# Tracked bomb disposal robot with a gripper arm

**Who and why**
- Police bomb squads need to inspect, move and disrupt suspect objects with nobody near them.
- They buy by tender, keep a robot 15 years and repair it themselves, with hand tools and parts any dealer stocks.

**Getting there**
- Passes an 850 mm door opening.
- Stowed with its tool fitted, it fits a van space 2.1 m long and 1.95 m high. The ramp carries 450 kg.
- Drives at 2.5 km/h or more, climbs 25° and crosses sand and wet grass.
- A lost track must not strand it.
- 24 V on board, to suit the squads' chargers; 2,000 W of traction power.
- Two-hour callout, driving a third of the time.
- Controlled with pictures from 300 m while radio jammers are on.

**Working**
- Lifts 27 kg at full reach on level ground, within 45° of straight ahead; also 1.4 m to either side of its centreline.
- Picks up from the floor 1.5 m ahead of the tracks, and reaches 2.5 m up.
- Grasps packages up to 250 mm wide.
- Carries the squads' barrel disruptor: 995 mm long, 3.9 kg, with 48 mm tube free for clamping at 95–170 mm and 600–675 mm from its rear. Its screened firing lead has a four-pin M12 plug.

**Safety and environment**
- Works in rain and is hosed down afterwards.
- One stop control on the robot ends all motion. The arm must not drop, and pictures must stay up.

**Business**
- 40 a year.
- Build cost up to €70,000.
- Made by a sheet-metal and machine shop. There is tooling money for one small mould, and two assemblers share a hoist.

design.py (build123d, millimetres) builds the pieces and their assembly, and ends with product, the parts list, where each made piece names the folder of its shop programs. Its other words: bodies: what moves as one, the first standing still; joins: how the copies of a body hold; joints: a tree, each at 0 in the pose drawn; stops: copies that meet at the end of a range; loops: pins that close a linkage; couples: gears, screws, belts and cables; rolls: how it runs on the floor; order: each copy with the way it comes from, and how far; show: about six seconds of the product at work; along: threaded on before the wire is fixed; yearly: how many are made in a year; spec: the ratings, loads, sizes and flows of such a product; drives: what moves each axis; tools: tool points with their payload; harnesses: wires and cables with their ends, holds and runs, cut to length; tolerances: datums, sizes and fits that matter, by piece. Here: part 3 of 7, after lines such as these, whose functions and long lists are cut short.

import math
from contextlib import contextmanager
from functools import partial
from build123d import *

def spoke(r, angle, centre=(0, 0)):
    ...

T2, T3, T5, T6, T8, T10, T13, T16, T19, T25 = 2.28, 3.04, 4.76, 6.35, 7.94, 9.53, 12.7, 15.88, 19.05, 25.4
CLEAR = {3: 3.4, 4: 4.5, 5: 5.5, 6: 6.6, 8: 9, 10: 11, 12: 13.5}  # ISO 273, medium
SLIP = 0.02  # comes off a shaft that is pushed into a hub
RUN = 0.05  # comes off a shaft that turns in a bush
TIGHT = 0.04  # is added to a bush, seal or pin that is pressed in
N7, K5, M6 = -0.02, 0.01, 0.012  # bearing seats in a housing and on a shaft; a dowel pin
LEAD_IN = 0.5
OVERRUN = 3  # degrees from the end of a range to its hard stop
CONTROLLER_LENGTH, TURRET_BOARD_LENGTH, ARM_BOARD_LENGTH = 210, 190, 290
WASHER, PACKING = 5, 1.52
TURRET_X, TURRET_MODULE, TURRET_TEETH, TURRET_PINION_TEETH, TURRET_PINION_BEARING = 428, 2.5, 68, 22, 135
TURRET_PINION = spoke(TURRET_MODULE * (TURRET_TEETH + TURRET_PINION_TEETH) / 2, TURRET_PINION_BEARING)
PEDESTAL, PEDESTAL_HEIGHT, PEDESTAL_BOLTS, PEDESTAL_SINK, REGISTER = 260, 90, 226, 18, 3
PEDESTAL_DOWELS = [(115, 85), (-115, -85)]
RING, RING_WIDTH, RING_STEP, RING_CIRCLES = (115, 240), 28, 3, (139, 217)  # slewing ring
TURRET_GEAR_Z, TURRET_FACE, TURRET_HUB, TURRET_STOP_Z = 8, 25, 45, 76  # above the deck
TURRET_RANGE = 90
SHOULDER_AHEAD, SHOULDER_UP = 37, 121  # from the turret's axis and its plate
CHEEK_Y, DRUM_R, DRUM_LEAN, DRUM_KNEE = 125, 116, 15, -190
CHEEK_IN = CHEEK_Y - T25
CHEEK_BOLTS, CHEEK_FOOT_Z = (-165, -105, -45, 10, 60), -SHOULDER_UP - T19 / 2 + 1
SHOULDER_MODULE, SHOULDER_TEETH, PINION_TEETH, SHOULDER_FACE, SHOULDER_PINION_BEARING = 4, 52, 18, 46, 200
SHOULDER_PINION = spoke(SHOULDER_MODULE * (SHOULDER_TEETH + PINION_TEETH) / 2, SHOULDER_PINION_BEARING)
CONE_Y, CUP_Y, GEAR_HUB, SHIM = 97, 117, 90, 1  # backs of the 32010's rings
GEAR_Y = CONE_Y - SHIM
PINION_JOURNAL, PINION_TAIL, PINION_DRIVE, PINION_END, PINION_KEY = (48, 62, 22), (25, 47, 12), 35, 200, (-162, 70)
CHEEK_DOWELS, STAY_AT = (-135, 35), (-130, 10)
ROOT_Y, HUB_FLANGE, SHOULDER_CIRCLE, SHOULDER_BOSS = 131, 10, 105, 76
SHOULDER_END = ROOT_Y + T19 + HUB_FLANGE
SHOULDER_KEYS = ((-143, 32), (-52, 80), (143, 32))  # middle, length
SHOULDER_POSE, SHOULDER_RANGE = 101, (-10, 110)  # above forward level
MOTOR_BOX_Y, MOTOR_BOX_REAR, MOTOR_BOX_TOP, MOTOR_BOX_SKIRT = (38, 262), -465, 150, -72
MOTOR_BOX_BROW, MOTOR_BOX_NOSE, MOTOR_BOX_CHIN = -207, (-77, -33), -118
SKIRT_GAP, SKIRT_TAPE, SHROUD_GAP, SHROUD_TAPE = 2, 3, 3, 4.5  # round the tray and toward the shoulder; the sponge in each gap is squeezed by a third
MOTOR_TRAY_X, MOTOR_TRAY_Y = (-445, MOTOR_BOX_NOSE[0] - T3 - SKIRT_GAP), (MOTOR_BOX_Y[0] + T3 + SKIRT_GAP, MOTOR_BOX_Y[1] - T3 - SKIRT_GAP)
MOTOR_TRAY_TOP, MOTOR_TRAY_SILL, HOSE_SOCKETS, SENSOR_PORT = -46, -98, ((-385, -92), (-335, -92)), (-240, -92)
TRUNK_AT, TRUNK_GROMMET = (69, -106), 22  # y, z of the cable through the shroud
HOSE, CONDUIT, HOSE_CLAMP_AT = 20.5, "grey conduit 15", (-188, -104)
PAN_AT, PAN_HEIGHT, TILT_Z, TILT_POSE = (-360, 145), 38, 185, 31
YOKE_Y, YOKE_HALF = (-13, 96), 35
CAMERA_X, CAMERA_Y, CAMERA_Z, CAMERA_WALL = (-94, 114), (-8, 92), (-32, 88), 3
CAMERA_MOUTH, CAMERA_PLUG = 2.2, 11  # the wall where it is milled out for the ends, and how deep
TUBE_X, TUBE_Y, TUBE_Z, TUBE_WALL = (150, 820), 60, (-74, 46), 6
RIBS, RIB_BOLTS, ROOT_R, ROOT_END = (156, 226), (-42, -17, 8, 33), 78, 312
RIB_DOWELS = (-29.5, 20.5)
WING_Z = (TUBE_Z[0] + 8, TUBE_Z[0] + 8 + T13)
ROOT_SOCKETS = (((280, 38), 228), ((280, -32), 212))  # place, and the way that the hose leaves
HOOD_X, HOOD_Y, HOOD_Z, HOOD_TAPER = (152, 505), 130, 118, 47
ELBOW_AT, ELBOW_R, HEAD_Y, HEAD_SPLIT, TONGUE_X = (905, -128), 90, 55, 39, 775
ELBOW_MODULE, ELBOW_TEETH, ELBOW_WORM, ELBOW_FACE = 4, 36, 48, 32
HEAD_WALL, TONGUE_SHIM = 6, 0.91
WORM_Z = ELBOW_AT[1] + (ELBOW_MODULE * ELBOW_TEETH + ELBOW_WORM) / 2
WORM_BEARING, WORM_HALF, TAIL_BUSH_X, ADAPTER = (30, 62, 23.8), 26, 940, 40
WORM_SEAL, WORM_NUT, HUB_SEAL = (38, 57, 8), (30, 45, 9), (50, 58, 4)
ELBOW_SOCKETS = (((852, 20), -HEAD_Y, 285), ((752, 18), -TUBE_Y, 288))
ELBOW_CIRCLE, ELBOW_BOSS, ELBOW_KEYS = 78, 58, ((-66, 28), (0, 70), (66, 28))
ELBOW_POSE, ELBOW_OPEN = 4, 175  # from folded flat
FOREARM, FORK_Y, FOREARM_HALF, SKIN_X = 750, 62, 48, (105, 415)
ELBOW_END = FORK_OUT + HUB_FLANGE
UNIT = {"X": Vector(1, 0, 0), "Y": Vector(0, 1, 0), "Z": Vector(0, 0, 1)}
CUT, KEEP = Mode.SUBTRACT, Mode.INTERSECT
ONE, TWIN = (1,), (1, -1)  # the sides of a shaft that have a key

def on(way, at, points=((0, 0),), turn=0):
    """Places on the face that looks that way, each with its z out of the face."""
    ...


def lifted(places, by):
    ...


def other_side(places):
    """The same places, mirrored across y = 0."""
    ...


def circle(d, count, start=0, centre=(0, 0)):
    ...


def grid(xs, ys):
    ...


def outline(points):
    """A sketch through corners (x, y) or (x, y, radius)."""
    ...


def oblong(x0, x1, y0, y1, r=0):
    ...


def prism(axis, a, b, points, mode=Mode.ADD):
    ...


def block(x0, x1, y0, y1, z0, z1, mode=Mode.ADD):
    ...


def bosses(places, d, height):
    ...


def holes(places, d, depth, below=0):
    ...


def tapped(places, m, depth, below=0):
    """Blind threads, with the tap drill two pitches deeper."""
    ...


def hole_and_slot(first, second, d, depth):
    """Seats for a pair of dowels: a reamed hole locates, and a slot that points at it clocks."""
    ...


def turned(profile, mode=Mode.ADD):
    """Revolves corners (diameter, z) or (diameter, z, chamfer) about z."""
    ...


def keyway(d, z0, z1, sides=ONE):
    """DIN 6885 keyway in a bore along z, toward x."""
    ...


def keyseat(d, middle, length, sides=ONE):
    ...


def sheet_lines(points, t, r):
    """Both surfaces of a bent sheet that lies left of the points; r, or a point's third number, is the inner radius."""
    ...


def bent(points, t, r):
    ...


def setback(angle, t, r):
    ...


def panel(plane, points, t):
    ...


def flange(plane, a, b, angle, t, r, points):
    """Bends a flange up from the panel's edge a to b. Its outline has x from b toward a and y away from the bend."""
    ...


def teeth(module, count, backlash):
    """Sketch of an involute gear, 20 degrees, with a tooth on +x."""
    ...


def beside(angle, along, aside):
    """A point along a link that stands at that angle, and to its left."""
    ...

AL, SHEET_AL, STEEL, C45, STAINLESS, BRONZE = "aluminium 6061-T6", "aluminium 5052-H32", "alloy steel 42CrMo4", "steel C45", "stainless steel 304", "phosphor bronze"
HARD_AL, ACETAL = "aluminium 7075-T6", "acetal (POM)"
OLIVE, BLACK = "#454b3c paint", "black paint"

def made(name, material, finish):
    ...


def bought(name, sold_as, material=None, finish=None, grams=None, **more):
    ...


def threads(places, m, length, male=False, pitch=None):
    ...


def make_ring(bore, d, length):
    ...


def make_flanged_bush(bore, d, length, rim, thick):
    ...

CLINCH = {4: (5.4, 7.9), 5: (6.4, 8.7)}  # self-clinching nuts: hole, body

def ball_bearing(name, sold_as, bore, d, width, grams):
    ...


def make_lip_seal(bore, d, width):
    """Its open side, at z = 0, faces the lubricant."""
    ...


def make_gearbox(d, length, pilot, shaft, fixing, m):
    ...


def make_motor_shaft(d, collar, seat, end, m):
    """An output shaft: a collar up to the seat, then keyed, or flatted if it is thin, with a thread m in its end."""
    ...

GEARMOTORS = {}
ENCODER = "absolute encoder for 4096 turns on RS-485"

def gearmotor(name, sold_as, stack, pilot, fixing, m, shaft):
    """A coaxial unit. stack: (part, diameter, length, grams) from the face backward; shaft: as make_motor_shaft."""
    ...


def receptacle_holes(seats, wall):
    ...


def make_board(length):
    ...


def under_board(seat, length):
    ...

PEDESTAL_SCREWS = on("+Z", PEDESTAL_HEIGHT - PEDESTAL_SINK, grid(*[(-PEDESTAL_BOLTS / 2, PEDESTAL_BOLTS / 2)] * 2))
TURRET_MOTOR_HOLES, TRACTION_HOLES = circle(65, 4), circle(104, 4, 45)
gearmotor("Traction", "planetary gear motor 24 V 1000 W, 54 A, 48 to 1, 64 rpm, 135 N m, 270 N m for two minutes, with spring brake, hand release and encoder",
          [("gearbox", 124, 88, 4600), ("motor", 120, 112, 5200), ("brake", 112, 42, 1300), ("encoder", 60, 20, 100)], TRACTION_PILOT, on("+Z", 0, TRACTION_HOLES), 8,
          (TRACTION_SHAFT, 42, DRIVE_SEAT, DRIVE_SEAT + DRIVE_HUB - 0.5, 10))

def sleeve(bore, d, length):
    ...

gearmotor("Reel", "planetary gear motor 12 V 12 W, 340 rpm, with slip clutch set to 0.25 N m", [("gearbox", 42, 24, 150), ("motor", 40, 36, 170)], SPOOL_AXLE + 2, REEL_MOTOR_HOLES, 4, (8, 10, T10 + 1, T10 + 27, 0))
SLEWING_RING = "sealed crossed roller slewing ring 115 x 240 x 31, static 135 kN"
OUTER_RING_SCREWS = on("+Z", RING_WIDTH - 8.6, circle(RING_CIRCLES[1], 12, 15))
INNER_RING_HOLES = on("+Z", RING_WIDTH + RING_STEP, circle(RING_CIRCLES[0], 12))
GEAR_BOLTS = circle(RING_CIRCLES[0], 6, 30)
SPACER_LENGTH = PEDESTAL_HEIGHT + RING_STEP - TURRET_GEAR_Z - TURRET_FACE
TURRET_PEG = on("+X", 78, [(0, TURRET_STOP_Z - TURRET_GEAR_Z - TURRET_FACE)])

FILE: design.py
TURRET_STOP = on("-Y", -PEDESTAL / 2, [(beside(TURRET_RANGE + OVERRUN, 94, 12)[0], TURRET_STOP_Z)])
GREASE_PLUG = on("+Y", PEDESTAL / 2, [(TURRET_PINION[0], TURRET_GEAR_Z + TURRET_FACE / 2)])
gearmotor("Turret", "planetary gear motor 24 V 150 W, 388 to 1, 7.7 rpm, 110 N m, with spring brake and " + ENCODER,
          [("gearbox", 80, 85, 2300), ("motor", 64, 95, 1200), ("brake", 62, 30, 350), ("encoder", 44, 18, 60)], 50, on("+Z", 0, TURRET_MOTOR_HOLES), 6, (25, 30, T19 + TURRET_GEAR_Z - 1, T19 + TURRET_GEAR_Z + TURRET_HUB - 2, 6))


@made("Pedestal", AL, OLIVE)
def make_pedestal():
    half, top = PEDESTAL / 2, PEDESTAL_HEIGHT + REGISTER
    with BuildPart() as p:
        prism("Z", 0, top, oblong(-half, half, -half, half, 12))
        holes(on("+Z", top), RING[1] + RUN, REGISTER)  # with the dowels it sets the gears' centre distance
        hole_and_slot(*on("-Z", 0, PEDESTAL_DOWELS), 10, 12)
        holes(on("-Z", 0), 194, PEDESTAL_HEIGHT)
        holes(on("-Z", 0), 236, 62)
        holes(on("-Z", 0, [TURRET_PINION]), 68, 62)
        tapped(on("+Z", PEDESTAL_HEIGHT, circle(RING_CIRCLES[1], 12, 15)), 8, 18)
        holes(PEDESTAL_SCREWS, CLEAR[12], PEDESTAL_HEIGHT - PEDESTAL_SINK)
        holes(PEDESTAL_SCREWS, 20, top, -top)
        holes(TURRET_STOP + other_side(TURRET_STOP), 12, 40)
        holes(GREASE_PLUG, 8, 20)
    return p.part


@bought("Slewing outer ring", SLEWING_RING, "bearing steel 100Cr6", "blackened steel", 3970)
def make_slewing_outer_ring():
    track = sum(RING) / 2 + 0.2
    with BuildPart() as p:
        turned([(track, 0), (RING[1], 0, 1), (RING[1], RING_WIDTH, 1), (track, RING_WIDTH), (track, 23), (track + 16, 15), (track, 7)])
        holes(OUTER_RING_SCREWS, CLEAR[8], RING_WIDTH)
        holes(OUTER_RING_SCREWS, 14, 9, -9)
    return p.part


@bought("Slewing inner ring", SLEWING_RING, "bearing steel 100Cr6", "blackened steel", 2830, threads=threads(INNER_RING_HOLES, 8, RING_WIDTH))
def make_slewing_inner_ring():
    track, top = sum(RING) / 2, RING_WIDTH + RING_STEP
    with BuildPart() as p:
        turned([(track, RING_STEP), (RING[0], RING_STEP, 1), (RING[0], top, 1), (track, top), (track, 23), (track + 16, 15), (track, 7)])
        holes(INNER_RING_HOLES, 8, RING_WIDTH)
    return p.part


@made("Gear spacer", AL, "aluminium")
def make_gear_spacer():
    pilot = RING[0] - RUN
    with BuildPart() as p:
        turned([(106, -4, LEAD_IN), (pilot, -4, LEAD_IN), (pilot, 0), (156, 0, LEAD_IN), (156, SPACER_LENGTH, LEAD_IN), (pilot, SPACER_LENGTH), (pilot, SPACER_LENGTH + 4, LEAD_IN), (106, SPACER_LENGTH + 4, LEAD_IN)])
        holes(on("-Z", 0, GEAR_BOLTS), CLEAR[8], SPACER_LENGTH)
        holes(TURRET_PEG, 12, 30)
    return p.part


def spur_gear(module, count, face, bore, hub=None, length=None):
    """Teeth from z = 0 to face, a hub up to length, and a bore with lead-ins."""
    length = length or face
    extrude(teeth(module, count, module / 20), amount=face, dir=UNIT["Z"])
    if hub:
        turned([(0, face), (hub, face), (hub, length, 1), (0, length)])
    turned([(0, 0), (bore + 2, 0), (bore, 1), (bore, length - 1), (bore + 2, length), (0, length)], CUT)


@made("Turret gear", STEEL, "steel")
def make_turret_gear():
    with BuildPart() as p:
        spur_gear(TURRET_MODULE, TURRET_TEETH, TURRET_FACE, RING[0])
        holes(on("-Z", 0, GEAR_BOLTS), CLEAR[8], TURRET_FACE)
        holes(on("-Z", 0, GEAR_BOLTS), 14, 9)
    return p.part


@made("Turret pinion", STEEL, "steel")
def make_turret_pinion():
    with BuildPart() as p:
        spur_gear(TURRET_MODULE, TURRET_PINION_TEETH, TURRET_FACE + 2, 25, 46, TURRET_HUB)
        keyway(25, 0, TURRET_HUB)
    return p.part


# ---------------------------------------------------------------- turret and shoulder

def drum_line(z):
    """The shroud's outside: up the leaning front, round the drum, down a 45 degree back, and to z again."""
    lean = math.radians(DRUM_LEAN)
    knee = DRUM_KNEE + DRUM_R * math.sqrt(2)
    crown = spoke(DRUM_R / math.cos(math.radians(135 + DRUM_LEAN) / 2), (135 - DRUM_LEAN) / 2)
    return [(DRUM_R / math.cos(lean) + z * math.tan(lean), z), (*crown, DRUM_R - T2), (DRUM_KNEE, knee), (DRUM_KNEE + (z - knee) * math.tan(lean), z)]


PLATE_SCREWS = on("+Z", -SHOULDER_UP, circle(RING_CIRCLES[0], 12, 0, (-SHOULDER_AHEAD, 0)))
CHEEK_SCREWS = on("-Y", -CHEEK_Y + 11, grid(CHEEK_BOLTS, [CHEEK_FOOT_Z]))
SHROUD_SCREWS = [Pos(drum_line(z)[end][0], y, z) * Rot(0, DRUM_LEAN + turn, 0) for end, turn in ((0, 90), (3, -90)) for z in (-85, -50) for y in (T25 / 2 - CHEEK_Y, CHEEK_Y - T25 / 2)]
CHEEK_PINS, STAY_SCREW = on("-Y", -CHEEK_IN, grid(CHEEK_DOWELS, [CHEEK_FOOT_Z])), on("-Y", -CHEEK_Y + 11, [STAY_AT])
SHOULDER_STOPS = on("-Y", -CHEEK_Y, [beside(SHOULDER_RANGE[0] - OVERRUN, 85, -ROOT_R - 10), beside(SHOULDER_RANGE[1] + OVERRUN, 70, ROOT_R + 10)])
SHROUD_PORT = Pos(drum_line(TRUNK_AT[1])[3][0], *TRUNK_AT) * Rot(0, DRUM_LEAN - 90, 0)
SENSOR_SEAT, SENSOR_SCREWS = Rot(0, -45, 0) * Pos(-20, -86, DRUM_R), on("+Z", 22, grid((-11, 11), [0]))
SHOULDER_MOTOR_SEAT, SHOULDER_MOTOR_HOLES = on("-Y", CHEEK_Y, [SHOULDER_PINION], 150)[0], on("+Z", 0, circle(82, 6))
MOTOR_TRAY_SCREWS = on("+Z", T5 - SHOULDER_UP, [(-405, 80), (-245, 80), (-405, 231), (-360, 231)])
MOTOR_BOX_SCREWS = on("-Y", MOTOR_BOX_Y[0], grid((-415, -250), [-59])) + on("+Y", MOTOR_BOX_Y[1], grid((-415, -250), [-59]))
MOTOR_BOX_WRAP = [(MOTOR_BOX_NOSE[0], MOTOR_BOX_CHIN), MOTOR_BOX_NOSE, (MOTOR_BOX_BROW, MOTOR_BOX_TOP), (MOTOR_BOX_REAR, MOTOR_BOX_TOP), (MOTOR_BOX_REAR, MOTOR_BOX_SKIRT)]
TURRET_BOARD_SEAT = Pos(-328, 168, T5 - SHOULDER_UP)
SHOULDER_HUB_SCREWS = on("+Z", SHOULDER_END, circle(SHOULDER_CIRCLE, 8))
PAN_SEAT, PAN_HOLES = Pos(*PAN_AT, MOTOR_BOX_TOP), on("-Z", 0, grid((-46, 46), (-46, 46)))


@made("Turret plate", AL, OLIVE)
def make_turret_plate():
    with BuildPart() as p:
        prism("Z", -SHOULDER_UP - T19, -SHOULDER_UP, [(80, -CHEEK_IN), (80, CHEEK_IN), (-234, CHEEK_IN, 11), (-234, 242, 8), (-420, 242, 12), (-420, 62, 12), (-290, 62, 20), (-212, -30, 20), (-212, -CHEEK_IN)])
        prism("Z", -SHOULDER_UP - T19, -SHOULDER_UP, oblong(-390, -266, 100, 212, 15), CUT)
        holes(on("+Z", -SHOULDER_UP, [(-SHOULDER_AHEAD, 0)]), 100, T19)  # cable way
        holes(PLATE_SCREWS, CLEAR[8], T19)
        tapped(CHEEK_SCREWS + other_side(CHEEK_SCREWS), 10, 18, T25 - 11)
        holes(CHEEK_PINS + other_side(CHEEK_PINS), 8, 21)
        holes(MOTOR_TRAY_SCREWS, 6, T19, T5)
    return p.part


@made("Drip collar", AL, "aluminium")
def make_drip_collar():  # keeps water on the plate out of the cable way
    with BuildPart() as p:
        turned([(94, -10, 1), (99.4, -10, LEAD_IN), (99.4, 0), (106, 0), (106, 8, 1), (94, 8, 2)])
    return p.part


def shoulder_cheek(side):
    face = on("+Y" if side < 0 else "-Y", side * CHEEK_IN)
    screws, stops = (places if side < 0 else other_side(places) for places in (CHEEK_SCREWS + STAY_SCREW, SHOULDER_STOPS))
    prism("Y", side * CHEEK_IN, side * CHEEK_Y, sheet_lines(drum_line(-SHOULDER_UP - T19), T2, 3)[1])
    holes(face, 80 + N7, CUP_Y - CHEEK_IN)  # 32010 cup
    holes(face, 72, T25)  # seal
    holes(screws, CLEAR[10], T25)
    holes(screws, 17.5, 11, -11)
    hole_and_slot(*on("+Y" if side < 0 else "-Y", side * CHEEK_IN, grid(CHEEK_DOWELS[::-1], [CHEEK_FOOT_Z])), 8, 15)  # the hole lies under the shoulder bearing
    holes(stops, 20, T25)
    tapped(SHROUD_SCREWS, 4, 10, T2)


@made("Right cheek", AL, OLIVE)
def make_right_cheek():
    with BuildPart() as p:
        shoulder_cheek(-1)
        tail = on("+Y", -CHEEK_IN, [SHOULDER_PINION])
        holes(tail, *PINION_TAIL[1:])  # 6005 in H7
        holes(tail, 42, PINION_TAIL[2] + 1)
        tapped(on("-Y", -CHEEK_Y, [HOSE_CLAMP_AT]), 6, 14)
    return p.part


@made("Left cheek", AL, OLIVE)
def make_left_cheek():
    with BuildPart() as p:
        shoulder_cheek(1)
        holes([SHOULDER_MOTOR_SEAT], 60, T25, -T25)
        holes([SHOULDER_MOTOR_SEAT], PINION_JOURNAL[1] + N7, PINION_JOURNAL[2], -T25)  # RNA4908
        motor = [SHOULDER_MOTOR_SEAT * s for s in SHOULDER_MOTOR_HOLES]
        holes(motor, CLEAR[8], T25, -T25)
        holes(motor, 14.5, 9, -T25)
    return p.part


@made("Cheek stay", AL, "aluminium")
def make_cheek_stay():
    with BuildPart() as p:
        turned([(0, -CHEEK_IN), (24, -CHEEK_IN, LEAD_IN), (24, CHEEK_IN, LEAD_IN), (0, CHEEK_IN)])
        tapped(on("-Z", -CHEEK_IN) + on("+Z", CHEEK_IN), 10, 20)
    return p.part


@made("Shoulder shroud", SHEET_AL, OLIVE)
def make_shoulder_shroud():
    foot, r = drum_line(1 - SHOULDER_UP), TRUNK_GROMMET / 2
    with BuildPart() as p:
        prism("Y", -CHEEK_Y, CHEEK_Y, bent(foot, T2, 3))
        holes(SHROUD_SCREWS, CLEAR[4], T2)
        holes([SENSOR_SEAT * s for s in SENSOR_SCREWS], CLINCH[4][0], T2, 22)
        extrude(Plane(SHROUD_PORT) * outline(oblong(-30, r, -r, r, r)), amount=2 * T2, both=True, mode=CUT)  # slides down over the trunk's grommet
    return p.part


@bought("Limit sensor", "sealed inductive proximity switch M12, all metals, 10 to 30 V, NPN, in a clamp block", STAINLESS, "stainless steel", 60)
def make_limit_sensor():  # it sees the root plate in the last five degrees of the shoulder's way back
    with BuildPart() as p:
        prism("Y", -8, 8, oblong(-16, 16, 0, 22, 1))
        bosses(on("-Y", 24, [(0, 12)]), 12, 67)
        holes(SENSOR_SCREWS, CLEAR[4], 22)
    return p.part


TAPER = "taper roller bearing 32010, 50 x 80 x 20"


@bought("Shoulder bearing cup", TAPER, "bearing steel 100Cr6", "ground steel", 120)
def make_shoulder_bearing_cup():
    with BuildPart() as p:
        turned([(76.1, CUP_Y - 15.5), (80, CUP_Y - 15.5), (80, CUP_Y, 1), (68.1, CUP_Y)])
    return p.part


@bought("Shoulder bearing cone", TAPER, "bearing steel 100Cr6", "ground steel", 250)
def make_shoulder_bearing_cone():
    with BuildPart() as p:
        turned([(50, CONE_Y, 1), (64, CONE_Y), (76, CUP_Y - 15.5), (68, CUP_Y), (62, CUP_Y - 1), (50, CUP_Y - 1)])
    return p.part


bought("Shoulder seal", "shaft seal 50 x 72 x 7", "rubber NBR", "black rubber", 25)(partial(make_lip_seal, 50, 72, 7))
bought("Shim pack", "shim rings DIN 988 50 x 62, stacked 0.5 to 1.5", "steel", "steel", 8)(partial(make_ring, 50.1, 62, SHIM))  # chosen for 0 to 0.05 of preload
bought("Pinion needle bearing", "sealed needle roller bearing RNA4908-2RS, 48 x 62 x 22", "bearing steel 100Cr6", "ground steel", 150)(partial(make_ring, *PINION_JOURNAL))
ball_bearing("Pinion bearing", "ball bearing 6005-2RS", *PINION_TAIL, 80)


@made("Shoulder shaft", STEEL, "steel")
def make_shoulder_shaft():
    end, step = SHOULDER_END - 0.2, GEAR_HUB - GEAR_Y
    with BuildPart() as p:
        turned([(0, -end), (50 - SLIP, -end, LEAD_IN), (50 - SLIP, step), (58, step, LEAD_IN), (58, CONE_Y, LEAD_IN), (50 - SLIP, CONE_Y), (50 - SLIP, end, LEAD_IN), (0, end)])
        tapped(on("-Z", -end) + on("+Z", end), 10, 20)
        for key in SHOULDER_KEYS:
            keyseat(50, *key, TWIN)
    return p.part


@made("Shoulder gear", STEEL, "steel")
def make_shoulder_gear():
    with BuildPart() as p:
        spur_gear(SHOULDER_MODULE, SHOULDER_TEETH, SHOULDER_FACE, 50, 76, GEAR_HUB)
        keyway(50, 0, GEAR_HUB, TWIN)
        holes(on("-Z", 0, circle(130, 6, 30)), 48, SHOULDER_FACE)
    return p.part


PINION_Z = (-GEAR_Y - 1, SHOULDER_FACE - GEAR_Y + 1)
PINION_SEATS = (PINION_DRIVE - SLIP, PINION_JOURNAL[0] - 0.03, PINION_TAIL[0] + K5)


@made("Shoulder pinion", "case-hardening steel 16MnCr5", "steel")
def make_shoulder_pinion():  # it runs in both cheeks, so that the gearbox gives torque alone
    (drive, journal, tail), end = PINION_SEATS, CHEEK_IN + PINION_TAIL[2]
    with BuildPart() as p:
        turned([(0, -PINION_END), (drive, -PINION_END, 1), (drive, 2.3 - CHEEK_Y), (journal, 2.3 - CHEEK_Y, 1), (journal, PINION_Z[1] + 3, 1), (30, PINION_Z[1] + 3), (30, CHEEK_IN), (tail, CHEEK_IN), (tail, end, LEAD_IN), (0, end)])
        extrude(Plane.XY.offset(PINION_Z[0]) * teeth(SHOULDER_MODULE, PINION_TEETH, SHOULDER_MODULE / 20), amount=PINION_Z[1] - PINION_Z[0], dir=UNIT["Z"])
        keyseat(PINION_DRIVE, *PINION_KEY, TWIN)
        tapped(on("-Z", -PINION_END) + on("+Z", end), 8, 14)  # centres, and a puller's grip
    return p.part


@made("Shoulder hub", STEEL, OLIVE)
def make_shoulder_hub():
    face, boss = ROOT_Y + T19, SHOULDER_BOSS - RUN
    with BuildPart() as p:
        turned([(50, CHEEK_Y + 1, LEAD_IN), (boss, CHEEK_Y + 1, 1), (boss, face), (140, face, LEAD_IN), (140, SHOULDER_END, 2), (50, SHOULDER_END, LEAD_IN)])
        keyway(50, CHEEK_Y, SHOULDER_END, TWIN)
        holes(SHOULDER_HUB_SCREWS, CLEAR[8], HUB_FLANGE)
    return p.part


@made("Pivot cap", AL, OLIVE)
def make_pivot_cap():
    return sleeve(10.5, 60, WASHER)


SHOULDER_UNIT = "worm and planetary gear motor 24 V 400 W, 1120 to 1, 2.7 rpm, 560 N m in intermittent duty, hollow output, with spring brake and " + ENCODER
SHOULDER_MOTOR_Z = -90


@bought("Shoulder gearbox", SHOULDER_UNIT, "steel", "grey steel", 5600, threads=threads(SHOULDER_MOTOR_HOLES, 8, 16))
def make_shoulder_gearbox():
    with BuildPart() as p:
        add(make_gearbox(98, 126, 60 - RUN, 48, SHOULDER_MOTOR_HOLES, 8))
        bosses(on("+X", 0, [(0, SHOULDER_MOTOR_Z)]), 70, 62)
        holes(on("+Z", 2), 54 + RUN, PINION_END - CHEEK_Y + 3.1)
    return p.part


@bought("Shoulder motor shaft", SHOULDER_UNIT, "steel", "steel")
def make_shoulder_motor_shaft():
    floor = CHEEK_Y - PINION_END - 1
    with BuildPart() as p:
        turned([(PINION_DRIVE, floor), (54, floor), (54, 2), (PINION_DRIVE, 2, 1)])
        keyway(PINION_DRIVE, floor, 2, TWIN)
    return p.part


def make_side_can(d, start, length, at):
    with BuildPart() as p:
        bosses(on("+X", start, [at]), d, length)
    return p.part


bought("Shoulder motor", SHOULDER_UNIT, "steel", BLACK, 2600)(partial(make_side_can, 76, 62, 115, (0, SHOULDER_MOTOR_Z)))
bought("Shoulder brake", SHOULDER_UNIT, "steel", "zinc steel", 600)(partial(make_side_can, 74, 177, 30, (0, SHOULDER_MOTOR_Z)))
bought("Shoulder encoder", SHOULDER_UNIT, "steel", "#2a4a7a plastic", 60)(partial(make_side_can, 44, 207, 18, (0, SHOULDER_MOTOR_Z)))

GEARMOTORS["Shoulder"] = ["Shoulder gearbox", "Shoulder motor", "Shoulder brake", "Shoulder encoder"]


# The turret board's room is shut all round: a welded pan, the box that laps it, and sponge tape in every gap
TRAY_LIP, BESIDE_CHEEK = MOTOR_BOX_REAR + T3 + SKIRT_GAP, CHEEK_Y + SHROUD_GAP
TRAY_BACK = [(TRAY_LIP, MOTOR_TRAY_TOP), (TRAY_LIP, -66), (MOTOR_TRAY_X[0], -81), (MOTOR_TRAY_X[0], -SHOULDER_UP)]
SLOPE = Vector(MOTOR_BOX_NOSE[0] - MOTOR_BOX_BROW, MOTOR_BOX_NOSE[1] - MOTOR_BOX_TOP).normalized()
VALLEY = (MOTOR_BOX_TOP - MOTOR_BOX_BROW - (DRUM_R + SHROUD_GAP) * math.sqrt(2)) / (SLOPE.X - SLOPE.Y)  # down the box's slope to where it meets the shroud


def on_slope(down, inside=0):
    return MOTOR_BOX_BROW + down * SLOPE.X + inside * SLOPE.Y, MOTOR_BOX_TOP + down * SLOPE.Y - inside * SLOPE.X


def behind_shroud(gap, *heights):
    """A line up the shroud's back, so far off it, from the first height to the last."""
    knee, foot = (Vector(p) for p in drum_line(-SHOULDER_UP)[2:])
    corner = Vector(sheet_lines([tuple(p)[:2] for p in (foot, knee, knee + (1, 1))], gap, 0)[1][1][:2])
    at = lambda z: (corner.X + (z - corner.Y) * (1 if z > corner.Y else math.tan(math.radians(DRUM_LEAN))), z)
    return [at(z) for z in sorted([*heights, *[corner.Y] * (heights[0] < corner.Y < heights[-1])])]


def tray_section():
    return sheet_lines([(MOTOR_TRAY_Y[0], MOTOR_TRAY_TOP), *((y, -SHOULDER_UP) for y in MOTOR_TRAY_Y), (MOTOR_TRAY_Y[1], MOTOR_TRAY_TOP)], T5, 7)


@made("Motor tray", SHEET_AL, OLIVE)
def make_motor_tray():
    (outside, inside), bend, front = tray_section(), T5 + 7 - SHOULDER_UP, MOTOR_TRAY_X[1] - T3
    (edge, _), *rise = behind_shroud(SHROUD_GAP, 1 - SHOULDER_UP, bend + 1, MOTOR_TRAY_TOP)
    with BuildPart() as p:
        prism("X", TRAY_LIP, front, outside + inside[::-1])
        prism("Y", *MOTOR_TRAY_Y, [*sheet_lines(TRAY_BACK, T3, 4)[0], (front, -SHOULDER_UP), (front, MOTOR_TRAY_TOP)], KEEP)
        prism("Y", MOTOR_TRAY_Y[0], BESIDE_CHEEK, [(edge, -SHOULDER_UP), (edge, bend + 1), *rise, (front, MOTOR_TRAY_TOP), (front, -SHOULDER_UP)], CUT)
        holes(MOTOR_TRAY_SCREWS, CLEAR[6], T5)
        holes(MOTOR_BOX_SCREWS, 5, T5, T3 + SKIRT_GAP)
        holes(on("-Y", MOTOR_TRAY_Y[0], HOSE_SOCKETS), 20, T5)
        holes(on("-Y", MOTOR_TRAY_Y[0], [SENSOR_PORT]), 16, T5)
        holes(under_board(TURRET_BOARD_SEAT, TURRET_BOARD_LENGTH), 4, T5)
    return p.part


@made("Motor tray back", SHEET_AL, OLIVE)
def make_motor_tray_back():
    with BuildPart() as p:
        prism("Y", *MOTOR_TRAY_Y, bent(TRAY_BACK, T3, 4))
        prism("X", TRAY_LIP, MOTOR_TRAY_X[1], tray_section()[1], KEEP)
    return p.part


def tray_sill():
    return [(BESIDE_CHEEK, MOTOR_TRAY_SILL), (BESIDE_CHEEK, -SHOULDER_UP), *tray_section()[0][2:], (MOTOR_TRAY_Y[1] - T5, MOTOR_TRAY_TOP), (MOTOR_TRAY_Y[1] - T5, MOTOR_TRAY_SILL)]


@made("Motor tray front", SHEET_AL, OLIVE)
def make_motor_tray_front():  # it passes under the gearbox
    with BuildPart() as p:
        prism("X", MOTOR_TRAY_X[1] - T3, MOTOR_TRAY_X[1], tray_sill())
    return p.part


@made("Motor box shell", SHEET_AL, OLIVE)
def make_motor_box_shell():
    with BuildPart() as p:
        prism("Y", MOTOR_BOX_Y[0] + T3, MOTOR_BOX_Y[1] - T3, bent(MOTOR_BOX_WRAP, T3, 4))
        prism("Y", MOTOR_BOX_Y[0], BESIDE_CHEEK, [on_slope(*corner[:2]) for corner in oblong(VALLEY, VALLEY + 300, -100, 100)], CUT)  # clears the shroud
        holes([PAN_SEAT * s for s in PAN_HOLES], CLEAR[5], T3, -T3)
        prism("Z", MOTOR_BOX_TOP - T3, MOTOR_BOX_TOP, oblong(PAN_AT[0] - 22, PAN_AT[0] + 22, PAN_AT[1] - 54, PAN_AT[1] + 22, 15), CUT)  # pan motor and cable
    return p.part


@made("Motor box left side", SHEET_AL, OLIVE)
def make_motor_box_left_side():
    with BuildPart() as p:
        prism("Y", MOTOR_BOX_Y[1] - T3, MOTOR_BOX_Y[1], [*sheet_lines(MOTOR_BOX_WRAP, T3, 4)[0], (-215, MOTOR_BOX_SKIRT, 10), (-170, MOTOR_BOX_CHIN, 10)])
        holes(MOTOR_BOX_SCREWS, CLEAR[5], T3)
    return p.part


@made("Motor box right side", SHEET_AL, OLIVE)
def make_motor_box_right_side():
    with BuildPart() as p:
        prism("Y", MOTOR_BOX_Y[0], MOTOR_BOX_Y[0] + T3, [*sheet_lines(MOTOR_BOX_WRAP, T3, 4)[0][2:], *behind_shroud(SHROUD_GAP, MOTOR_BOX_SKIRT, on_slope(VALLEY)[1])])
        holes(MOTOR_BOX_SCREWS, CLEAR[5], T3)
    return p.part


SPONGE = "self-adhesive closed-cell EPDM sponge tape, {} thick, cut to length and butted"  # drawn free
bought("Skirt spacer", "nylon spacer 5.3 x 10 x 2, self-adhesive", "PA6", "black plastic", 1)(partial(make_ring, 5.3, 10, SKIRT_GAP))


@bought("Skirt seal", SPONGE.format(SKIRT_TAPE), "foam", "black rubber", 10)
def make_skirt_seal():
    (y0, y1), front, low = MOTOR_TRAY_Y, MOTOR_TRAY_X[1], TRAY_BACK[1][1]
    with BuildPart() as p:
        prism("Z", low, MOTOR_TRAY_TOP, bent([(DRUM_KNEE, y0), (TRAY_LIP, y0), (TRAY_LIP, y1), (front, y1), (front, y1 - T5)], SKIRT_TAPE, 0))
        prism("Y", 0, y0, [*behind_shroud(SHROUD_TAPE, low, MOTOR_TRAY_TOP), (0, MOTOR_TRAY_TOP), (0, low)], CUT)
        prism("X", front, front + SKIRT_TAPE, tray_sill())
        holes(MOTOR_BOX_SCREWS, 10.5, T3 + SKIRT_GAP)
    return p.part


@bought("Shroud seal", SPONGE.format(SHROUD_TAPE), "foam", "black rubber", 4)
def make_shroud_seal():  # under the box's edge in the valley, down its right side and along the tray's floor
    foot, top = 1 - SHOULDER_UP, on_slope(VALLEY)[1]
    with BuildPart() as p:
        prism("Y", MOTOR_BOX_Y[0] - 1, CHEEK_Y, behind_shroud(0, foot, top - 1) + behind_shroud(SHROUD_TAPE, foot, top + 2)[::-1])
        block(MOTOR_BOX_REAR, 0, MOTOR_TRAY_Y[0] + 11, CHEEK_Y, foot + 8, top - 12, CUT)
        holes([SHROUD_PORT], TRUNK_GROMMET + 5, 20, -10)
    return p.part


@bought("Cheek seal", SPONGE.format(SHROUD_TAPE), "foam", "black rubber", 2)
def make_cheek_seal():  # on the left cheek, round the gearbox
    nose, (rear, low) = math.dist(on_slope(0), MOTOR_BOX_NOSE), behind_shroud(SHROUD_GAP, -SHOULDER_UP)[0]
    with BuildPart() as p:
        prism("Y", CHEEK_Y, CHEEK_Y + SHROUD_TAPE, bent([(rear, low), (MOTOR_BOX_NOSE[0], low), on_slope(nose), on_slope(VALLEY - 1)], 8, 0))
        holes([SHOULDER_MOTOR_SEAT], 98.5, SHROUD_TAPE)
    return p.part


@made("Turret board", "FR4", "green")
def make_turret_board():
    return make_board(TURRET_BOARD_LENGTH)


HOSE_EYES = [(-24, 18), (-24, 46)]


@bought("Hose clamp", "twin hose clamp for conduit 15", "PA6", "black plastic", 50)
def make_hose_clamp():
    with BuildPart() as p:
        prism("X", -10, 10, [(9, 0), (9, 20), (-8, 20), (-8, 62, 8), (-40, 62, 8), (-40, 0)])
        holes(on("+X", 10, HOSE_EYES), HOSE, 20)
        holes(on("+Z", 20), CLEAR[6], 20)
    return p.part


# ---------------------------------------------------------------- camera head

PAN_UNIT = "hollow-shaft worm gear motor with turntable 24 V 8 W, 5 rpm, 5 N m, sealed, with slip clutch and potentiometer"
TILT_UNIT = "worm gear motor 24 V 6 W, 5 rpm, 3.5 N m, sealed, with slip clutch and potentiometer"
YOKE_SCREWS = on("+Z", PAN_HEIGHT + T10, [(-28, 5), (28, 5), (-14, 26), (14, 26)])
UPRIGHT_SCREWS = on("-Y", YOKE_Y[0] - T6, grid((-18, 18), [PAN_HEIGHT + T10 / 2])) + on("+Y", YOKE_Y[1] + T6, grid((-18, 18), [PAN_HEIGHT + T10 / 2]))
TILT_SEAT, TILT_HOLES = on("+Y", YOKE_Y[0] - T6, [(0, TILT_Z)], 90)[0], on("+Z", 0, grid((-13, 35), (-15, 15)))
TILT_HUB_SEATS = on("+Y", CAMERA_Y[0] + CAMERA_WALL) + on("-Y", CAMERA_Y[1] - CAMERA_WALL)
TILT_HUB_SCREWS = on("-Z", -CAMERA_WALL, circle(33, 3, 60))
LENS_AT, UPRIGHT_PORT = (sum(CAMERA_Y) / 2, 38), PAN_HEIGHT + 20
CAMERA_END_SCREWS = [s for way, y in (("-Y", CAMERA_Y[0]), ("+Y", CAMERA_Y[1])) for s in on(way, y, grid((CAMERA_X[0] + 6, CAMERA_X[1] - 6), (-16, 72)))]
ZOOM_SCREWS = on("-X", CAMERA_X[0] - 3, grid((LENS_AT[0] - 18, LENS_AT[0] + 18), LENS_AT[1:]))
LAMP_SEAT = Pos(-5, LENS_AT[0], CAMERA_Z[1])


@bought("Pan gearbox", PAN_UNIT, AL, OLIVE, 950, threads=threads(PAN_HOLES, 5, 12))
def make_pan_gearbox():
    with BuildPart() as p:
        prism("Z", 0, PAN_HEIGHT - 5, oblong(-56, 56, -56, 56, 8))
        bosses(on("-Z", 0, [(0, -35)]), 32, 55)
        bosses(on("-Y", -56, [(0, (PAN_HEIGHT - 5) / 2)]), 26, 5)  # the worm's bearing cap
        holes(on("+Z", PAN_HEIGHT - 5), 76 + RUN, 15)
        holes(on("-Z", 0), 22, PAN_HEIGHT)
        holes(PAN_HOLES, 5, 12)
    return p.part


@bought("Pan table", PAN_UNIT, AL, "black anodised aluminium", 220, threads=threads(lifted(YOKE_SCREWS, -T10), 5, 12))
def make_pan_table():
    with BuildPart() as p:
        turned([(22, PAN_HEIGHT - 19.9), (76, PAN_HEIGHT - 19.9), (76, PAN_HEIGHT), (22, PAN_HEIGHT)])
        holes(YOKE_SCREWS, 5, 12, T10)
    return p.part


@made("Yoke base", AL, OLIVE)
def make_yoke_base():
    with BuildPart() as p:
        block(-YOKE_HALF - 2, YOKE_HALF + 2, *YOKE_Y, PAN_HEIGHT, PAN_HEIGHT + T10)
        holes(on("-Z", PAN_HEIGHT), 16, T10)
        holes(YOKE_SCREWS, CLEAR[5], T10)
        tapped(UPRIGHT_SCREWS, 5, 12, T6)
    return p.part


def upright(y):
    prism("Y", y, y + T6, [(-YOKE_HALF, PAN_HEIGHT + 0.5), (YOKE_HALF, PAN_HEIGHT + 0.5), (26, TILT_Z + 26, 12), (-26, TILT_Z + 26, 12)])
    holes(UPRIGHT_SCREWS, CLEAR[5], T6)
    holes(on("-Y", y, [(0, UPRIGHT_PORT)]), 18, T6)  # cable way


@made("Right upright", AL, OLIVE)
def make_right_upright():
    with BuildPart() as p:
        upright(YOKE_Y[0] - T6)
        holes([TILT_SEAT], 14, T6, -T6)
        holes([TILT_SEAT * s for s in TILT_HOLES], CLEAR[4], T6, -T6)
    return p.part


@made("Left upright", AL, OLIVE)
def make_left_upright():
    with BuildPart() as p:
        upright(YOKE_Y[1])
        holes(on("-Y", YOKE_Y[1], [(0, TILT_Z)]), 18, T6)
    return p.part


@bought("Tilt gearbox", TILT_UNIT, "zinc", OLIVE, 260, threads=threads(TILT_HOLES, 4, 8))
def make_tilt_gearbox():
    with BuildPart() as p:
        prism("Z", -38, 0, oblong(-20, 42, -21, 21, 5))
        holes(TILT_HOLES, 4, 8)
        holes(on("+Z", 0), 10 + RUN, 20)
    return p.part


bought("Tilt motor", TILT_UNIT, "steel", OLIVE, 190)(partial(make_side_can, 36, 42, 72, (0, -19.5)))
bought("Tilt motor shaft", TILT_UNIT, "steel", "steel")(partial(make_motor_shaft, 8, 10, 10, 30, 0))
for bush in ("Tilt bush", "Spool bush"):
    bought(bush, "polymer flanged bush 16 x 18 x 6", ACETAL, "black plastic", 2)(partial(make_flanged_bush, 16, 18, 6, 24, 3.7))
GEARMOTORS["Tilt"] = ["Tilt gearbox", "Tilt motor"]


def camera_section(inset, r=5):
    return oblong(CAMERA_Y[0] + inset, CAMERA_Y[1] - inset, CAMERA_Z[0] + inset, CAMERA_Z[1] - inset, r)


@made("Camera tube", AL, OLIVE)
def make_camera_tube():
    with BuildPart() as p:
        prism("X", *CAMERA_X, camera_section(0, 6))
        prism("X", *CAMERA_X, camera_section(CAMERA_WALL, 6 - CAMERA_WALL), CUT)
        for x, inward in zip(CAMERA_X, (1, -1)):
            prism("X", x, x + inward * (CAMERA_PLUG + 1), camera_section(CAMERA_MOUTH), CUT)
        holes(TILT_HUB_SEATS, 16.5, CAMERA_WALL)
        holes([seat * s for seat in TILT_HUB_SEATS for s in TILT_HUB_SCREWS], CLEAR[4], CAMERA_WALL)
        holes(CAMERA_END_SCREWS, CLEAR[3], CAMERA_WALL)
        holes([LAMP_SEAT], 8.4, CAMERA_WALL)
    return p.part


def camera_end(x, out):
    prism("X", x, x + 3 * out, camera_section(0, 6))
    prism("X", x, x - CAMERA_PLUG * out, camera_section(CAMERA_MOUTH + 0.1))
    tapped(CAMERA_END_SCREWS, 3, 8, CAMERA_MOUTH)


@made("Camera back", AL, OLIVE)
def make_camera_back():
    with BuildPart() as p:
        camera_end(CAMERA_X[0], -1)
        holes(ZOOM_SCREWS, CLEAR[4], 14)
    return p.part


@made("Camera bezel", AL, OLIVE)
def make_camera_bezel():
    with BuildPart() as p:
        camera_end(CAMERA_X[1], 1)
        holes(on("-X", CAMERA_X[1] - 11, [LENS_AT]), 52, 14)
        holes(on("-X", CAMERA_X[1] - 11, [LENS_AT]), 64, 10)
    return p.part


bought("Camera window", "glass disc 62 x 3", "glass", "clear", 23)(partial(make_ring, 0, 62, 3))


@bought("Zoom camera", "zoom block camera 26x, 12 V 5 W", AL, "black plastic", 380, threads=threads(lifted(ZOOM_SCREWS, -14), 4, 8))
def make_zoom_camera():
    y, z = LENS_AT
    with BuildPart() as p:
        prism("X", CAMERA_X[0] + 11, 40, oblong(y - 27, y + 27, z - 28, z + 22, 3))
        bosses(on("+X", 40, [LENS_AT]), 44, 58)
        holes(ZOOM_SCREWS, 4, 8, 14)
    return p.part


@bought("Lamp", "LED spot lamp 12 V 6 W, sealed, hollow M8 stud", AL, OLIVE, 210, threads=threads(on("+Z", 0), 8, 8, True))
def make_lamp():
    with BuildPart() as p:
        turned([(0, -8), (8, -8, 0.6), (8, 0), (22, 0), (22, 12), (0, 12)])
        bosses(on("+X", -45, [(0, 24)]), 36, 70)
        bosses(on("+X", 25, [(0, 24)]), 44, 24)
        holes(on("+X", 49, [(0, 24)]), 36, 3)
    return p.part


@made("Tilt hub", STAINLESS, "stainless steel")
def make_tilt_hub():
    with BuildPart() as p:
        turned([(8, 0), (44, 0, LEAD_IN), (44, 5, LEAD_IN), (20, 5), (20, 16, LEAD_IN), (8, 16)])
        holes(TILT_HUB_SCREWS, 4, 5, CAMERA_WALL)
        holes(on("+X", 10, [(0, 10.5)]), 5, 10)
    return p.part


@made("Tilt pivot", STAINLESS, "stainless steel")
def make_tilt_pivot():  # hollow for the cable
    with BuildPart() as p:
        turned([(11, -14, LEAD_IN), (16 - RUN, -14, LEAD_IN), (16 - RUN, 0), (44, 0, LEAD_IN), (44, 5, LEAD_IN), (11, 5, LEAD_IN)])
        holes(TILT_HUB_SCREWS, 4, 5, CAMERA_WALL)
    return p.part


# ---------------------------------------------------------------- upper arm

ROOT_SCREWS = on("-Y", -ROOT_Y - T19 + 9, grid([x + T16 / 2 for x in RIBS], RIB_BOLTS))
ROOT_PINS = on("-Y", -ROOT_Y, grid([x + T16 / 2 for x in RIBS], RIB_DOWELS))  # they take the arm's moment, 5.4 kN each at the drive's peak
HOOD_SCREWS = on("-Y", -HOOD_Y, grid((335, 410, 485), [sum(WING_Z) / 2]))
HOOD_FIXING = on("-Y", -HOOD_Y, [(488, 89)])  # for accessories
TONGUE_SCREWS = on("-Y", -TUBE_Y, grid((TONGUE_X + 12, TONGUE_X + 32), (-55, 24)))
TONGUE_PINS = on("-Y", -TUBE_Y, grid([TONGUE_X + 28], (-38, 7)))
ADAPTER_SCREWS = on("-X", TONGUE_X - ADAPTER, grid((-42, 42), (-40, -10)))
HEAD_SCREWS = on("+Y", HEAD_Y, [*(spoke(ELBOW_R - 5, a, ELBOW_AT) for a in (-10, -65, -120, -175)), (826, 2), (826, 40), (905, 12), (960, -35)])
ELBOW_STOPS = on("+Y", HEAD_SPLIT, [Vector(ELBOW_AT) + beside(180 + angle, 72, side * (FOREARM_HALF + 6)) for angle, side in ((ELBOW_POSE - 2, -1), (ELBOW_OPEN + 2, 1))])
HEAD_BROW, HEAD_CREST, BROW_R = Vector(ELBOW_AT[0] + ELBOW_R, -48), Vector(888, TUBE_Z[1]), 40
HEAD_SLOPE = (HEAD_CREST - HEAD_BROW).normalized()
HEAD_FACES = [Plane((HEAD_BROW.X, 0, HEAD_BROW.Y), way, out).location for way, out in ((-UNIT["Z"], UNIT["X"]), ((HEAD_SLOPE.X, 0, HEAD_SLOPE.Y), (HEAD_SLOPE.Y, 0, -HEAD_SLOPE.X)))]  # x away from the brow
TAIL_COVER = (40, 65)  # its legs on those two faces
TAIL_COVER_SCREWS = [face * s for face, leg in zip(HEAD_FACES, TAIL_COVER) for s in on("+Z", T2, grid([leg - 8], (-26, 26)))]
LEVEL_PLUG, LOOP_SEAT, LOOP_SCREWS = on("-Y", -HEAD_Y, [(925, -40)]), on("-Y", -TUBE_Y, [(695, 5)])[0], on("+Z", 2, grid((-21, 21), [0]))
GEAR_PLUGS = on("+Y", HEAD_Y, [(865, WORM_Z), (ELBOW_AT[0], ELBOW_AT[1] - 66)])  # fill and drain: the head is half full of fluid gear grease
ROOT_SEATS = on("-Y", -ROOT_Y - T19, [at for at, _ in ROOT_SOCKETS])
ELBOW_SEATS = [on("-Y", y, [at])[0] for at, y, _ in ELBOW_SOCKETS]
ELBOW_HUB_SCREWS = on("+Z", ELBOW_END, circle(ELBOW_CIRCLE, 6, 30))
ARM_BOARD_SEAT, ARM_PORT = Pos(310, 0, TUBE_Z[1]), (495, 0)
ELBOW_MOTOR_HOLES = on("+Z", 0, circle(52, 4, 45))
ball_bearing("Elbow bearing", "ball bearing 6908-2RS", 40, 62, 12, 110)
ball_bearing("Worm bearing", "double-row angular contact ball bearing 3206-2RS", *WORM_BEARING, 290)
bought("Tail bush", "sintered bronze bush ISO 2795, 20 x 26 x 16", BRONZE, "bronze", 24)(partial(make_ring, 20.05, 26 + TIGHT, 16))
bought("Worm seal", "shaft seal 38 x 57 x 8", "rubber NBR", "black rubber", 16)(partial(make_lip_seal, *WORM_SEAL))
bought("Hub seal", "narrow shaft seal G 50 x 58 x 4", "rubber NBR", "black rubber", 5)(partial(make_lip_seal, *HUB_SEAL))
bought("Sealing cap", "rubber-covered sealing cap 26 x 4", "rubber NBR", "black rubber", 4)(partial(make_ring, 0, 26 + TIGHT, 4))
gearmotor("Elbow", "planetary gear motor 24 V 250 W, 64 to 1, 48 rpm, 40 N m, with spring brake and " + ENCODER,
          [("gearbox", 62, 75, 1300), ("motor", 64, 125, 1700), ("brake", 60, 30, 350), ("encoder", 44, 18, 60)], 40, ELBOW_MOTOR_HOLES, 5, (14, 17, 28, 72, 0))


def tube_section(inset):
    return oblong(inset - TUBE_Y, TUBE_Y - inset, TUBE_Z[0] + inset, TUBE_Z[1] - inset, max(8 - inset, 2))


@made("Arm tube", AL, OLIVE)
def make_arm_tube():
    with BuildPart() as p:
        prism("X", *TUBE_X, tube_section(0))
        prism("X", *TUBE_X, tube_section(TUBE_WALL), CUT)
        holes(TONGUE_SCREWS + other_side(TONGUE_SCREWS), CLEAR[8], TUBE_WALL)
        holes(TONGUE_PINS + other_side(TONGUE_PINS), 10, TUBE_WALL)
        receptacle_holes(ELBOW_SEATS[1:], TUBE_WALL)
        holes(under_board(ARM_BOARD_SEAT, ARM_BOARD_LENGTH), 4, TUBE_WALL)
        holes([LOOP_SEAT * s for s in LOOP_SCREWS], 4, TUBE_WALL, 2)
        prism("Z", TUBE_Z[1] - TUBE_WALL, TUBE_Z[1], oblong(ARM_PORT[0] - 32, ARM_PORT[0] + 32, -36, 36, 15), CUT)  # cable way
    return p.part


@made("Arm tube end", AL, OLIVE)
def make_arm_tube_end():
    with BuildPart() as p:
        prism("X", TUBE_X[0] - T3, TUBE_X[0], tube_section(3))
        holes(on("+X", TUBE_X[0], grid([0], (TUBE_Z[0] + TUBE_WALL + 2, TUBE_Z[1] - TUBE_WALL - 2))), 4, T3)  # drains
    return p.part


@made("Tongue shim", SHEET_AL, "aluminium")
def make_tongue_shim():  # cut in several gauges, and chosen to suit the bore of the tube
    y = TUBE_WALL - TUBE_Y
    with BuildPart() as p:
        prism("Y", y, y + TONGUE_SHIM, oblong(TONGUE_X + 1, TUBE_X[1], TUBE_Z[0] + 10, TUBE_Z[1] - 10, 2))
        holes(TONGUE_SCREWS + TONGUE_PINS, 11, TONGUE_SHIM, TUBE_WALL)
    return p.part


@made("Arm rib", AL, OLIVE)
def make_arm_rib():
    with BuildPart() as p:
        block(RIBS[0], RIBS[0] + T16, -ROOT_Y, -TUBE_Y, WING_Z[1], TUBE_Z[1])
        tapped(ROOT_SCREWS[:4], 8, 22, T19 - 9)
        holes(ROOT_PINS[:2], 8, 20)
    return p.part


@made("Arm wing", AL, OLIVE)
def make_arm_wing():
    edge = HOOD_Y - T2
    with BuildPart() as p:
        tip = HOOD_X[1] - 2 + (edge - TUBE_Y) / math.tan(math.radians(HOOD_TAPER))
        prism("Z", *WING_Z, [(RIBS[0], -TUBE_Y), (RIBS[0], 0.5 - ROOT_Y), (ROOT_END - 9, 0.5 - ROOT_Y), (ROOT_END - 9, -edge), (HOOD_X[1] - 2, -edge, 6), (tip - 4, -TUBE_Y - 4), (tip - 4, -TUBE_Y)])
        tapped(HOOD_SCREWS, 5, 12, T2)
    return p.part


def root_plate(inner):
    """inner: the way and the place of the face that lies on the ribs."""
    prism("Y", -ROOT_Y - T19, -ROOT_Y, [(-ROOT_R, -ROOT_R, ROOT_R), (ROOT_END, -ROOT_R, 12), (ROOT_END, 66, 12), (150, ROOT_R), (-ROOT_R, ROOT_R, ROOT_R)])
    holes(on("+Y", -ROOT_Y), SHOULDER_BOSS, T19)
    holes(on("+Y", -ROOT_Y, circle(SHOULDER_CIRCLE, 8)), 8, T19)
    holes(ROOT_SCREWS, CLEAR[8], T19, -9)
    holes(on(*inner, [(pin.position.X, pin.position.Z) for pin in ROOT_PINS]), 8, 15)


@made("Root plate", AL, OLIVE)
def make_root_plate():
    with BuildPart() as p:
        root_plate(("+Y", -ROOT_Y))
        receptacle_holes(ROOT_SEATS, T19)
    return p.part


@made("Left root plate", AL, OLIVE)
def make_left_root_plate():
    with BuildPart() as p:
        root_plate(("-Y", -ROOT_Y - T19))
    return p.part


HOOD_KNEE, HOOD_SINE = HOOD_X[1] - setback(HOOD_TAPER, T2, 3), math.sin(math.radians(HOOD_TAPER))


def hood_slope(height):
    """The flat length of a taper that comes down by that height, less the room for the seal."""
    return (height - 3) / HOOD_SINE - HOOD_X[1] + HOOD_KNEE


@made("Arm hood", SHEET_AL, OLIVE)
def make_arm_hood():
    square, y, run = setback(90, T2, 3), HOOD_Y - T2, hood_slope(HOOD_Z - TUBE_Z[1])
    back, x0, wide = Plane((0, 0, HOOD_Z), (1, 0, 0), (0, 0, -1)), HOOD_X[0] + square, 2 * (y - 1)
    with BuildPart() as p:
        panel(back, oblong(x0, HOOD_KNEE, 1 - y, y - 1), T2)
        panel(back, oblong(x0 + 1, HOOD_KNEE - 1, -HOOD_Y, HOOD_Y), T2)
        flange(back, (x0, y - 1), (x0, 1 - y), 90, T2, 3, oblong(0, wide, 0, HOOD_Z - square - TUBE_Z[1] - 0.5))
        flange(back, (HOOD_KNEE, 1 - y), (HOOD_KNEE, y - 1), HOOD_TAPER, T2, 3, [(0, 0), (wide, 0), (wide - run * HOOD_SINE, run), (run * HOOD_SINE, run)])
    return p.part


def hood_side(side):
    plane, run = Plane((0, side * HOOD_Y, 0), (1, 0, 0), (0, -side, 0)), hood_slope(HOOD_Y - TUBE_Y)
    top, foot, notch = HOOD_Z - T2, TUBE_Z[0], 52
    corners = [(HOOD_X[0], top, 3), (HOOD_KNEE, top, 0), (HOOD_KNEE, foot, 0), (ROOT_END - 8, foot, 0), (ROOT_END - 8, notch, 5), (HOOD_X[0], notch, 0)]
    panel(plane, [(x, side * z, r) for x, z, r in corners], T2)
    wide, drop = top - 1 - foot, run * HOOD_SINE
    flange(plane, *sorted((HOOD_KNEE, side * z) for z in (top - 1, foot)), HOOD_TAPER, T2, 3, [(0, 0), (wide, 0), (wide - drop * (side < 0), run), (drop * (side > 0), run)])
    holes(HOOD_SCREWS + other_side(HOOD_SCREWS), CLEAR[5], T2)
    holes(HOOD_FIXING + other_side(HOOD_FIXING), CLINCH[5][0], T2)


@made("Right hood side", SHEET_AL, OLIVE)
def make_right_hood_side():
    with BuildPart() as p:
        hood_side(-1)
    return p.part


@made("Left hood side", SHEET_AL, OLIVE)
def make_left_hood_side():
    with BuildPart() as p:
        hood_side(1)
    return p.part


@made("Hood seal", "foam", "black rubber")
def make_hood_seal():  # closed-cell EPDM sponge under the hood's lip, drawn free
    y, top, outer = TUBE_Y, TUBE_Z[1], TUBE_Y + 8.5
    with BuildPart() as p:
        prism("X", 563 - T10, 563, [(-outer, WING_Z[1]), (-y, WING_Z[1]), (-y, top, 8), (y, top, 8), (y, WING_Z[1]), (outer, WING_Z[1]), (outer, top + 10.5), (-outer, top + 10.5)])
    return p.part


@made("Arm board", "FR4", "green")
def make_arm_board():
    return make_board(ARM_BOARD_LENGTH)


def elbow_head(y0, y1, start):
    x, z = ELBOW_AT
    prism("Y", y0, y1, [(start, TUBE_Z[1]), (start, z + 36, 20), spoke(ELBOW_R, 165, ELBOW_AT), (x + ELBOW_R, z), (HEAD_BROW.X, HEAD_BROW.Y, BROW_R), (HEAD_CREST.X, HEAD_CREST.Y, 12)])
    bosses(on("+Y", y0, [ELBOW_AT]), 2 * ELBOW_R, y1 - y0)


def elbow_rooms(side):
    """Hollows one half of the head: the gears' room round the bearing's boss, and a dry one behind the receptacle."""
    face, floor = on("+Y" if side < 0 else "-Y", HEAD_SPLIT, [ELBOW_AT]), side * (HEAD_Y - HEAD_WALL)
    holes(face, ELBOW_MODULE * (ELBOW_TEETH + 3) + 3, abs(floor - HEAD_SPLIT))
    prism("Y", floor, HEAD_SPLIT, [(826, WORM_Z + 31, 12), (826, WORM_Z - 34, 12), (850, WORM_Z - 34, 4), (850, -95), (TAIL_BUSH_X - 1, -95), (TAIL_BUSH_X - 1, WORM_Z + 31, 12)], CUT)
    prism("Y", floor + 5 * (side < 0), HEAD_SPLIT, [(831, 5, 10), (905, 5, 10), (878, 40, 10), (831, 40, 10)], CUT)
    bosses(on("+Y" if side < 0 else "-Y", floor, [ELBOW_AT]), 78, HEAD_Y - HEAD_WALL - HEAD_SPLIT)
    holes(face, 62 + N7, abs(side * (HEAD_SPLIT + 12) - HEAD_SPLIT))  # 6908
    holes(face, HUB_SEAL[1], HEAD_SPLIT + HEAD_Y)


@made("Elbow housing", AL, OLIVE)
def make_elbow_housing():
    worm, x = on("-X", TONGUE_X, [(0, WORM_Z)]), ELBOW_AT[0]
    with BuildPart() as p:
        elbow_head(-HEAD_Y, HEAD_SPLIT, TUBE_X[1])
        prism("X", TONGUE_X, TUBE_X[1], tube_section(TUBE_WALL + TONGUE_SHIM))
        elbow_rooms(-1)
        holes(worm, WORM_BEARING[1], WORM_BEARING[2])  # 3206 in H7, clamped by the motor adapter
        holes(worm, WORM_SEAL[1], 70)
        holes(on("+X", x + ELBOW_R, [(0, WORM_Z)]), 26, x + ELBOW_R - TAIL_BUSH_X + 1)
        holes(on("-X", TONGUE_X, grid((-18, 18), ELBOW_SOCKETS[0][0][1:])), 25, 66)  # cable way
        receptacle_holes(ELBOW_SEATS[:1], HEAD_WALL + 5)
        holes(ELBOW_STOPS, 12, 16)
        holes(TONGUE_PINS + other_side(TONGUE_PINS), 10, 22)
        tapped(TONGUE_SCREWS + other_side(TONGUE_SCREWS), 8, 16, TUBE_WALL)
        tapped(ADAPTER_SCREWS, 6, 13, ADAPTER)
        tapped(HEAD_SCREWS, 5, 12, HEAD_Y - HEAD_SPLIT)
        tapped(TAIL_COVER_SCREWS, 4, 8, T2)
        holes(LEVEL_PLUG, 10, HEAD_WALL)
    return p.part


@made("Worm tail cover", SHEET_AL, OLIVE)
def make_worm_tail_cover():  # it keeps the rain out of the worm's bore
    foot, head = HEAD_BROW - (0, TAIL_COVER[0]), HEAD_BROW + HEAD_SLOPE * TAIL_COVER[1]
    with BuildPart() as p:
        prism("Y", -35, 35, bent([(spot.X, spot.Y) for spot in (head, HEAD_BROW, foot)], T2, BROW_R))
        holes(TAIL_COVER_SCREWS, CLEAR[4], T2)
    return p.part
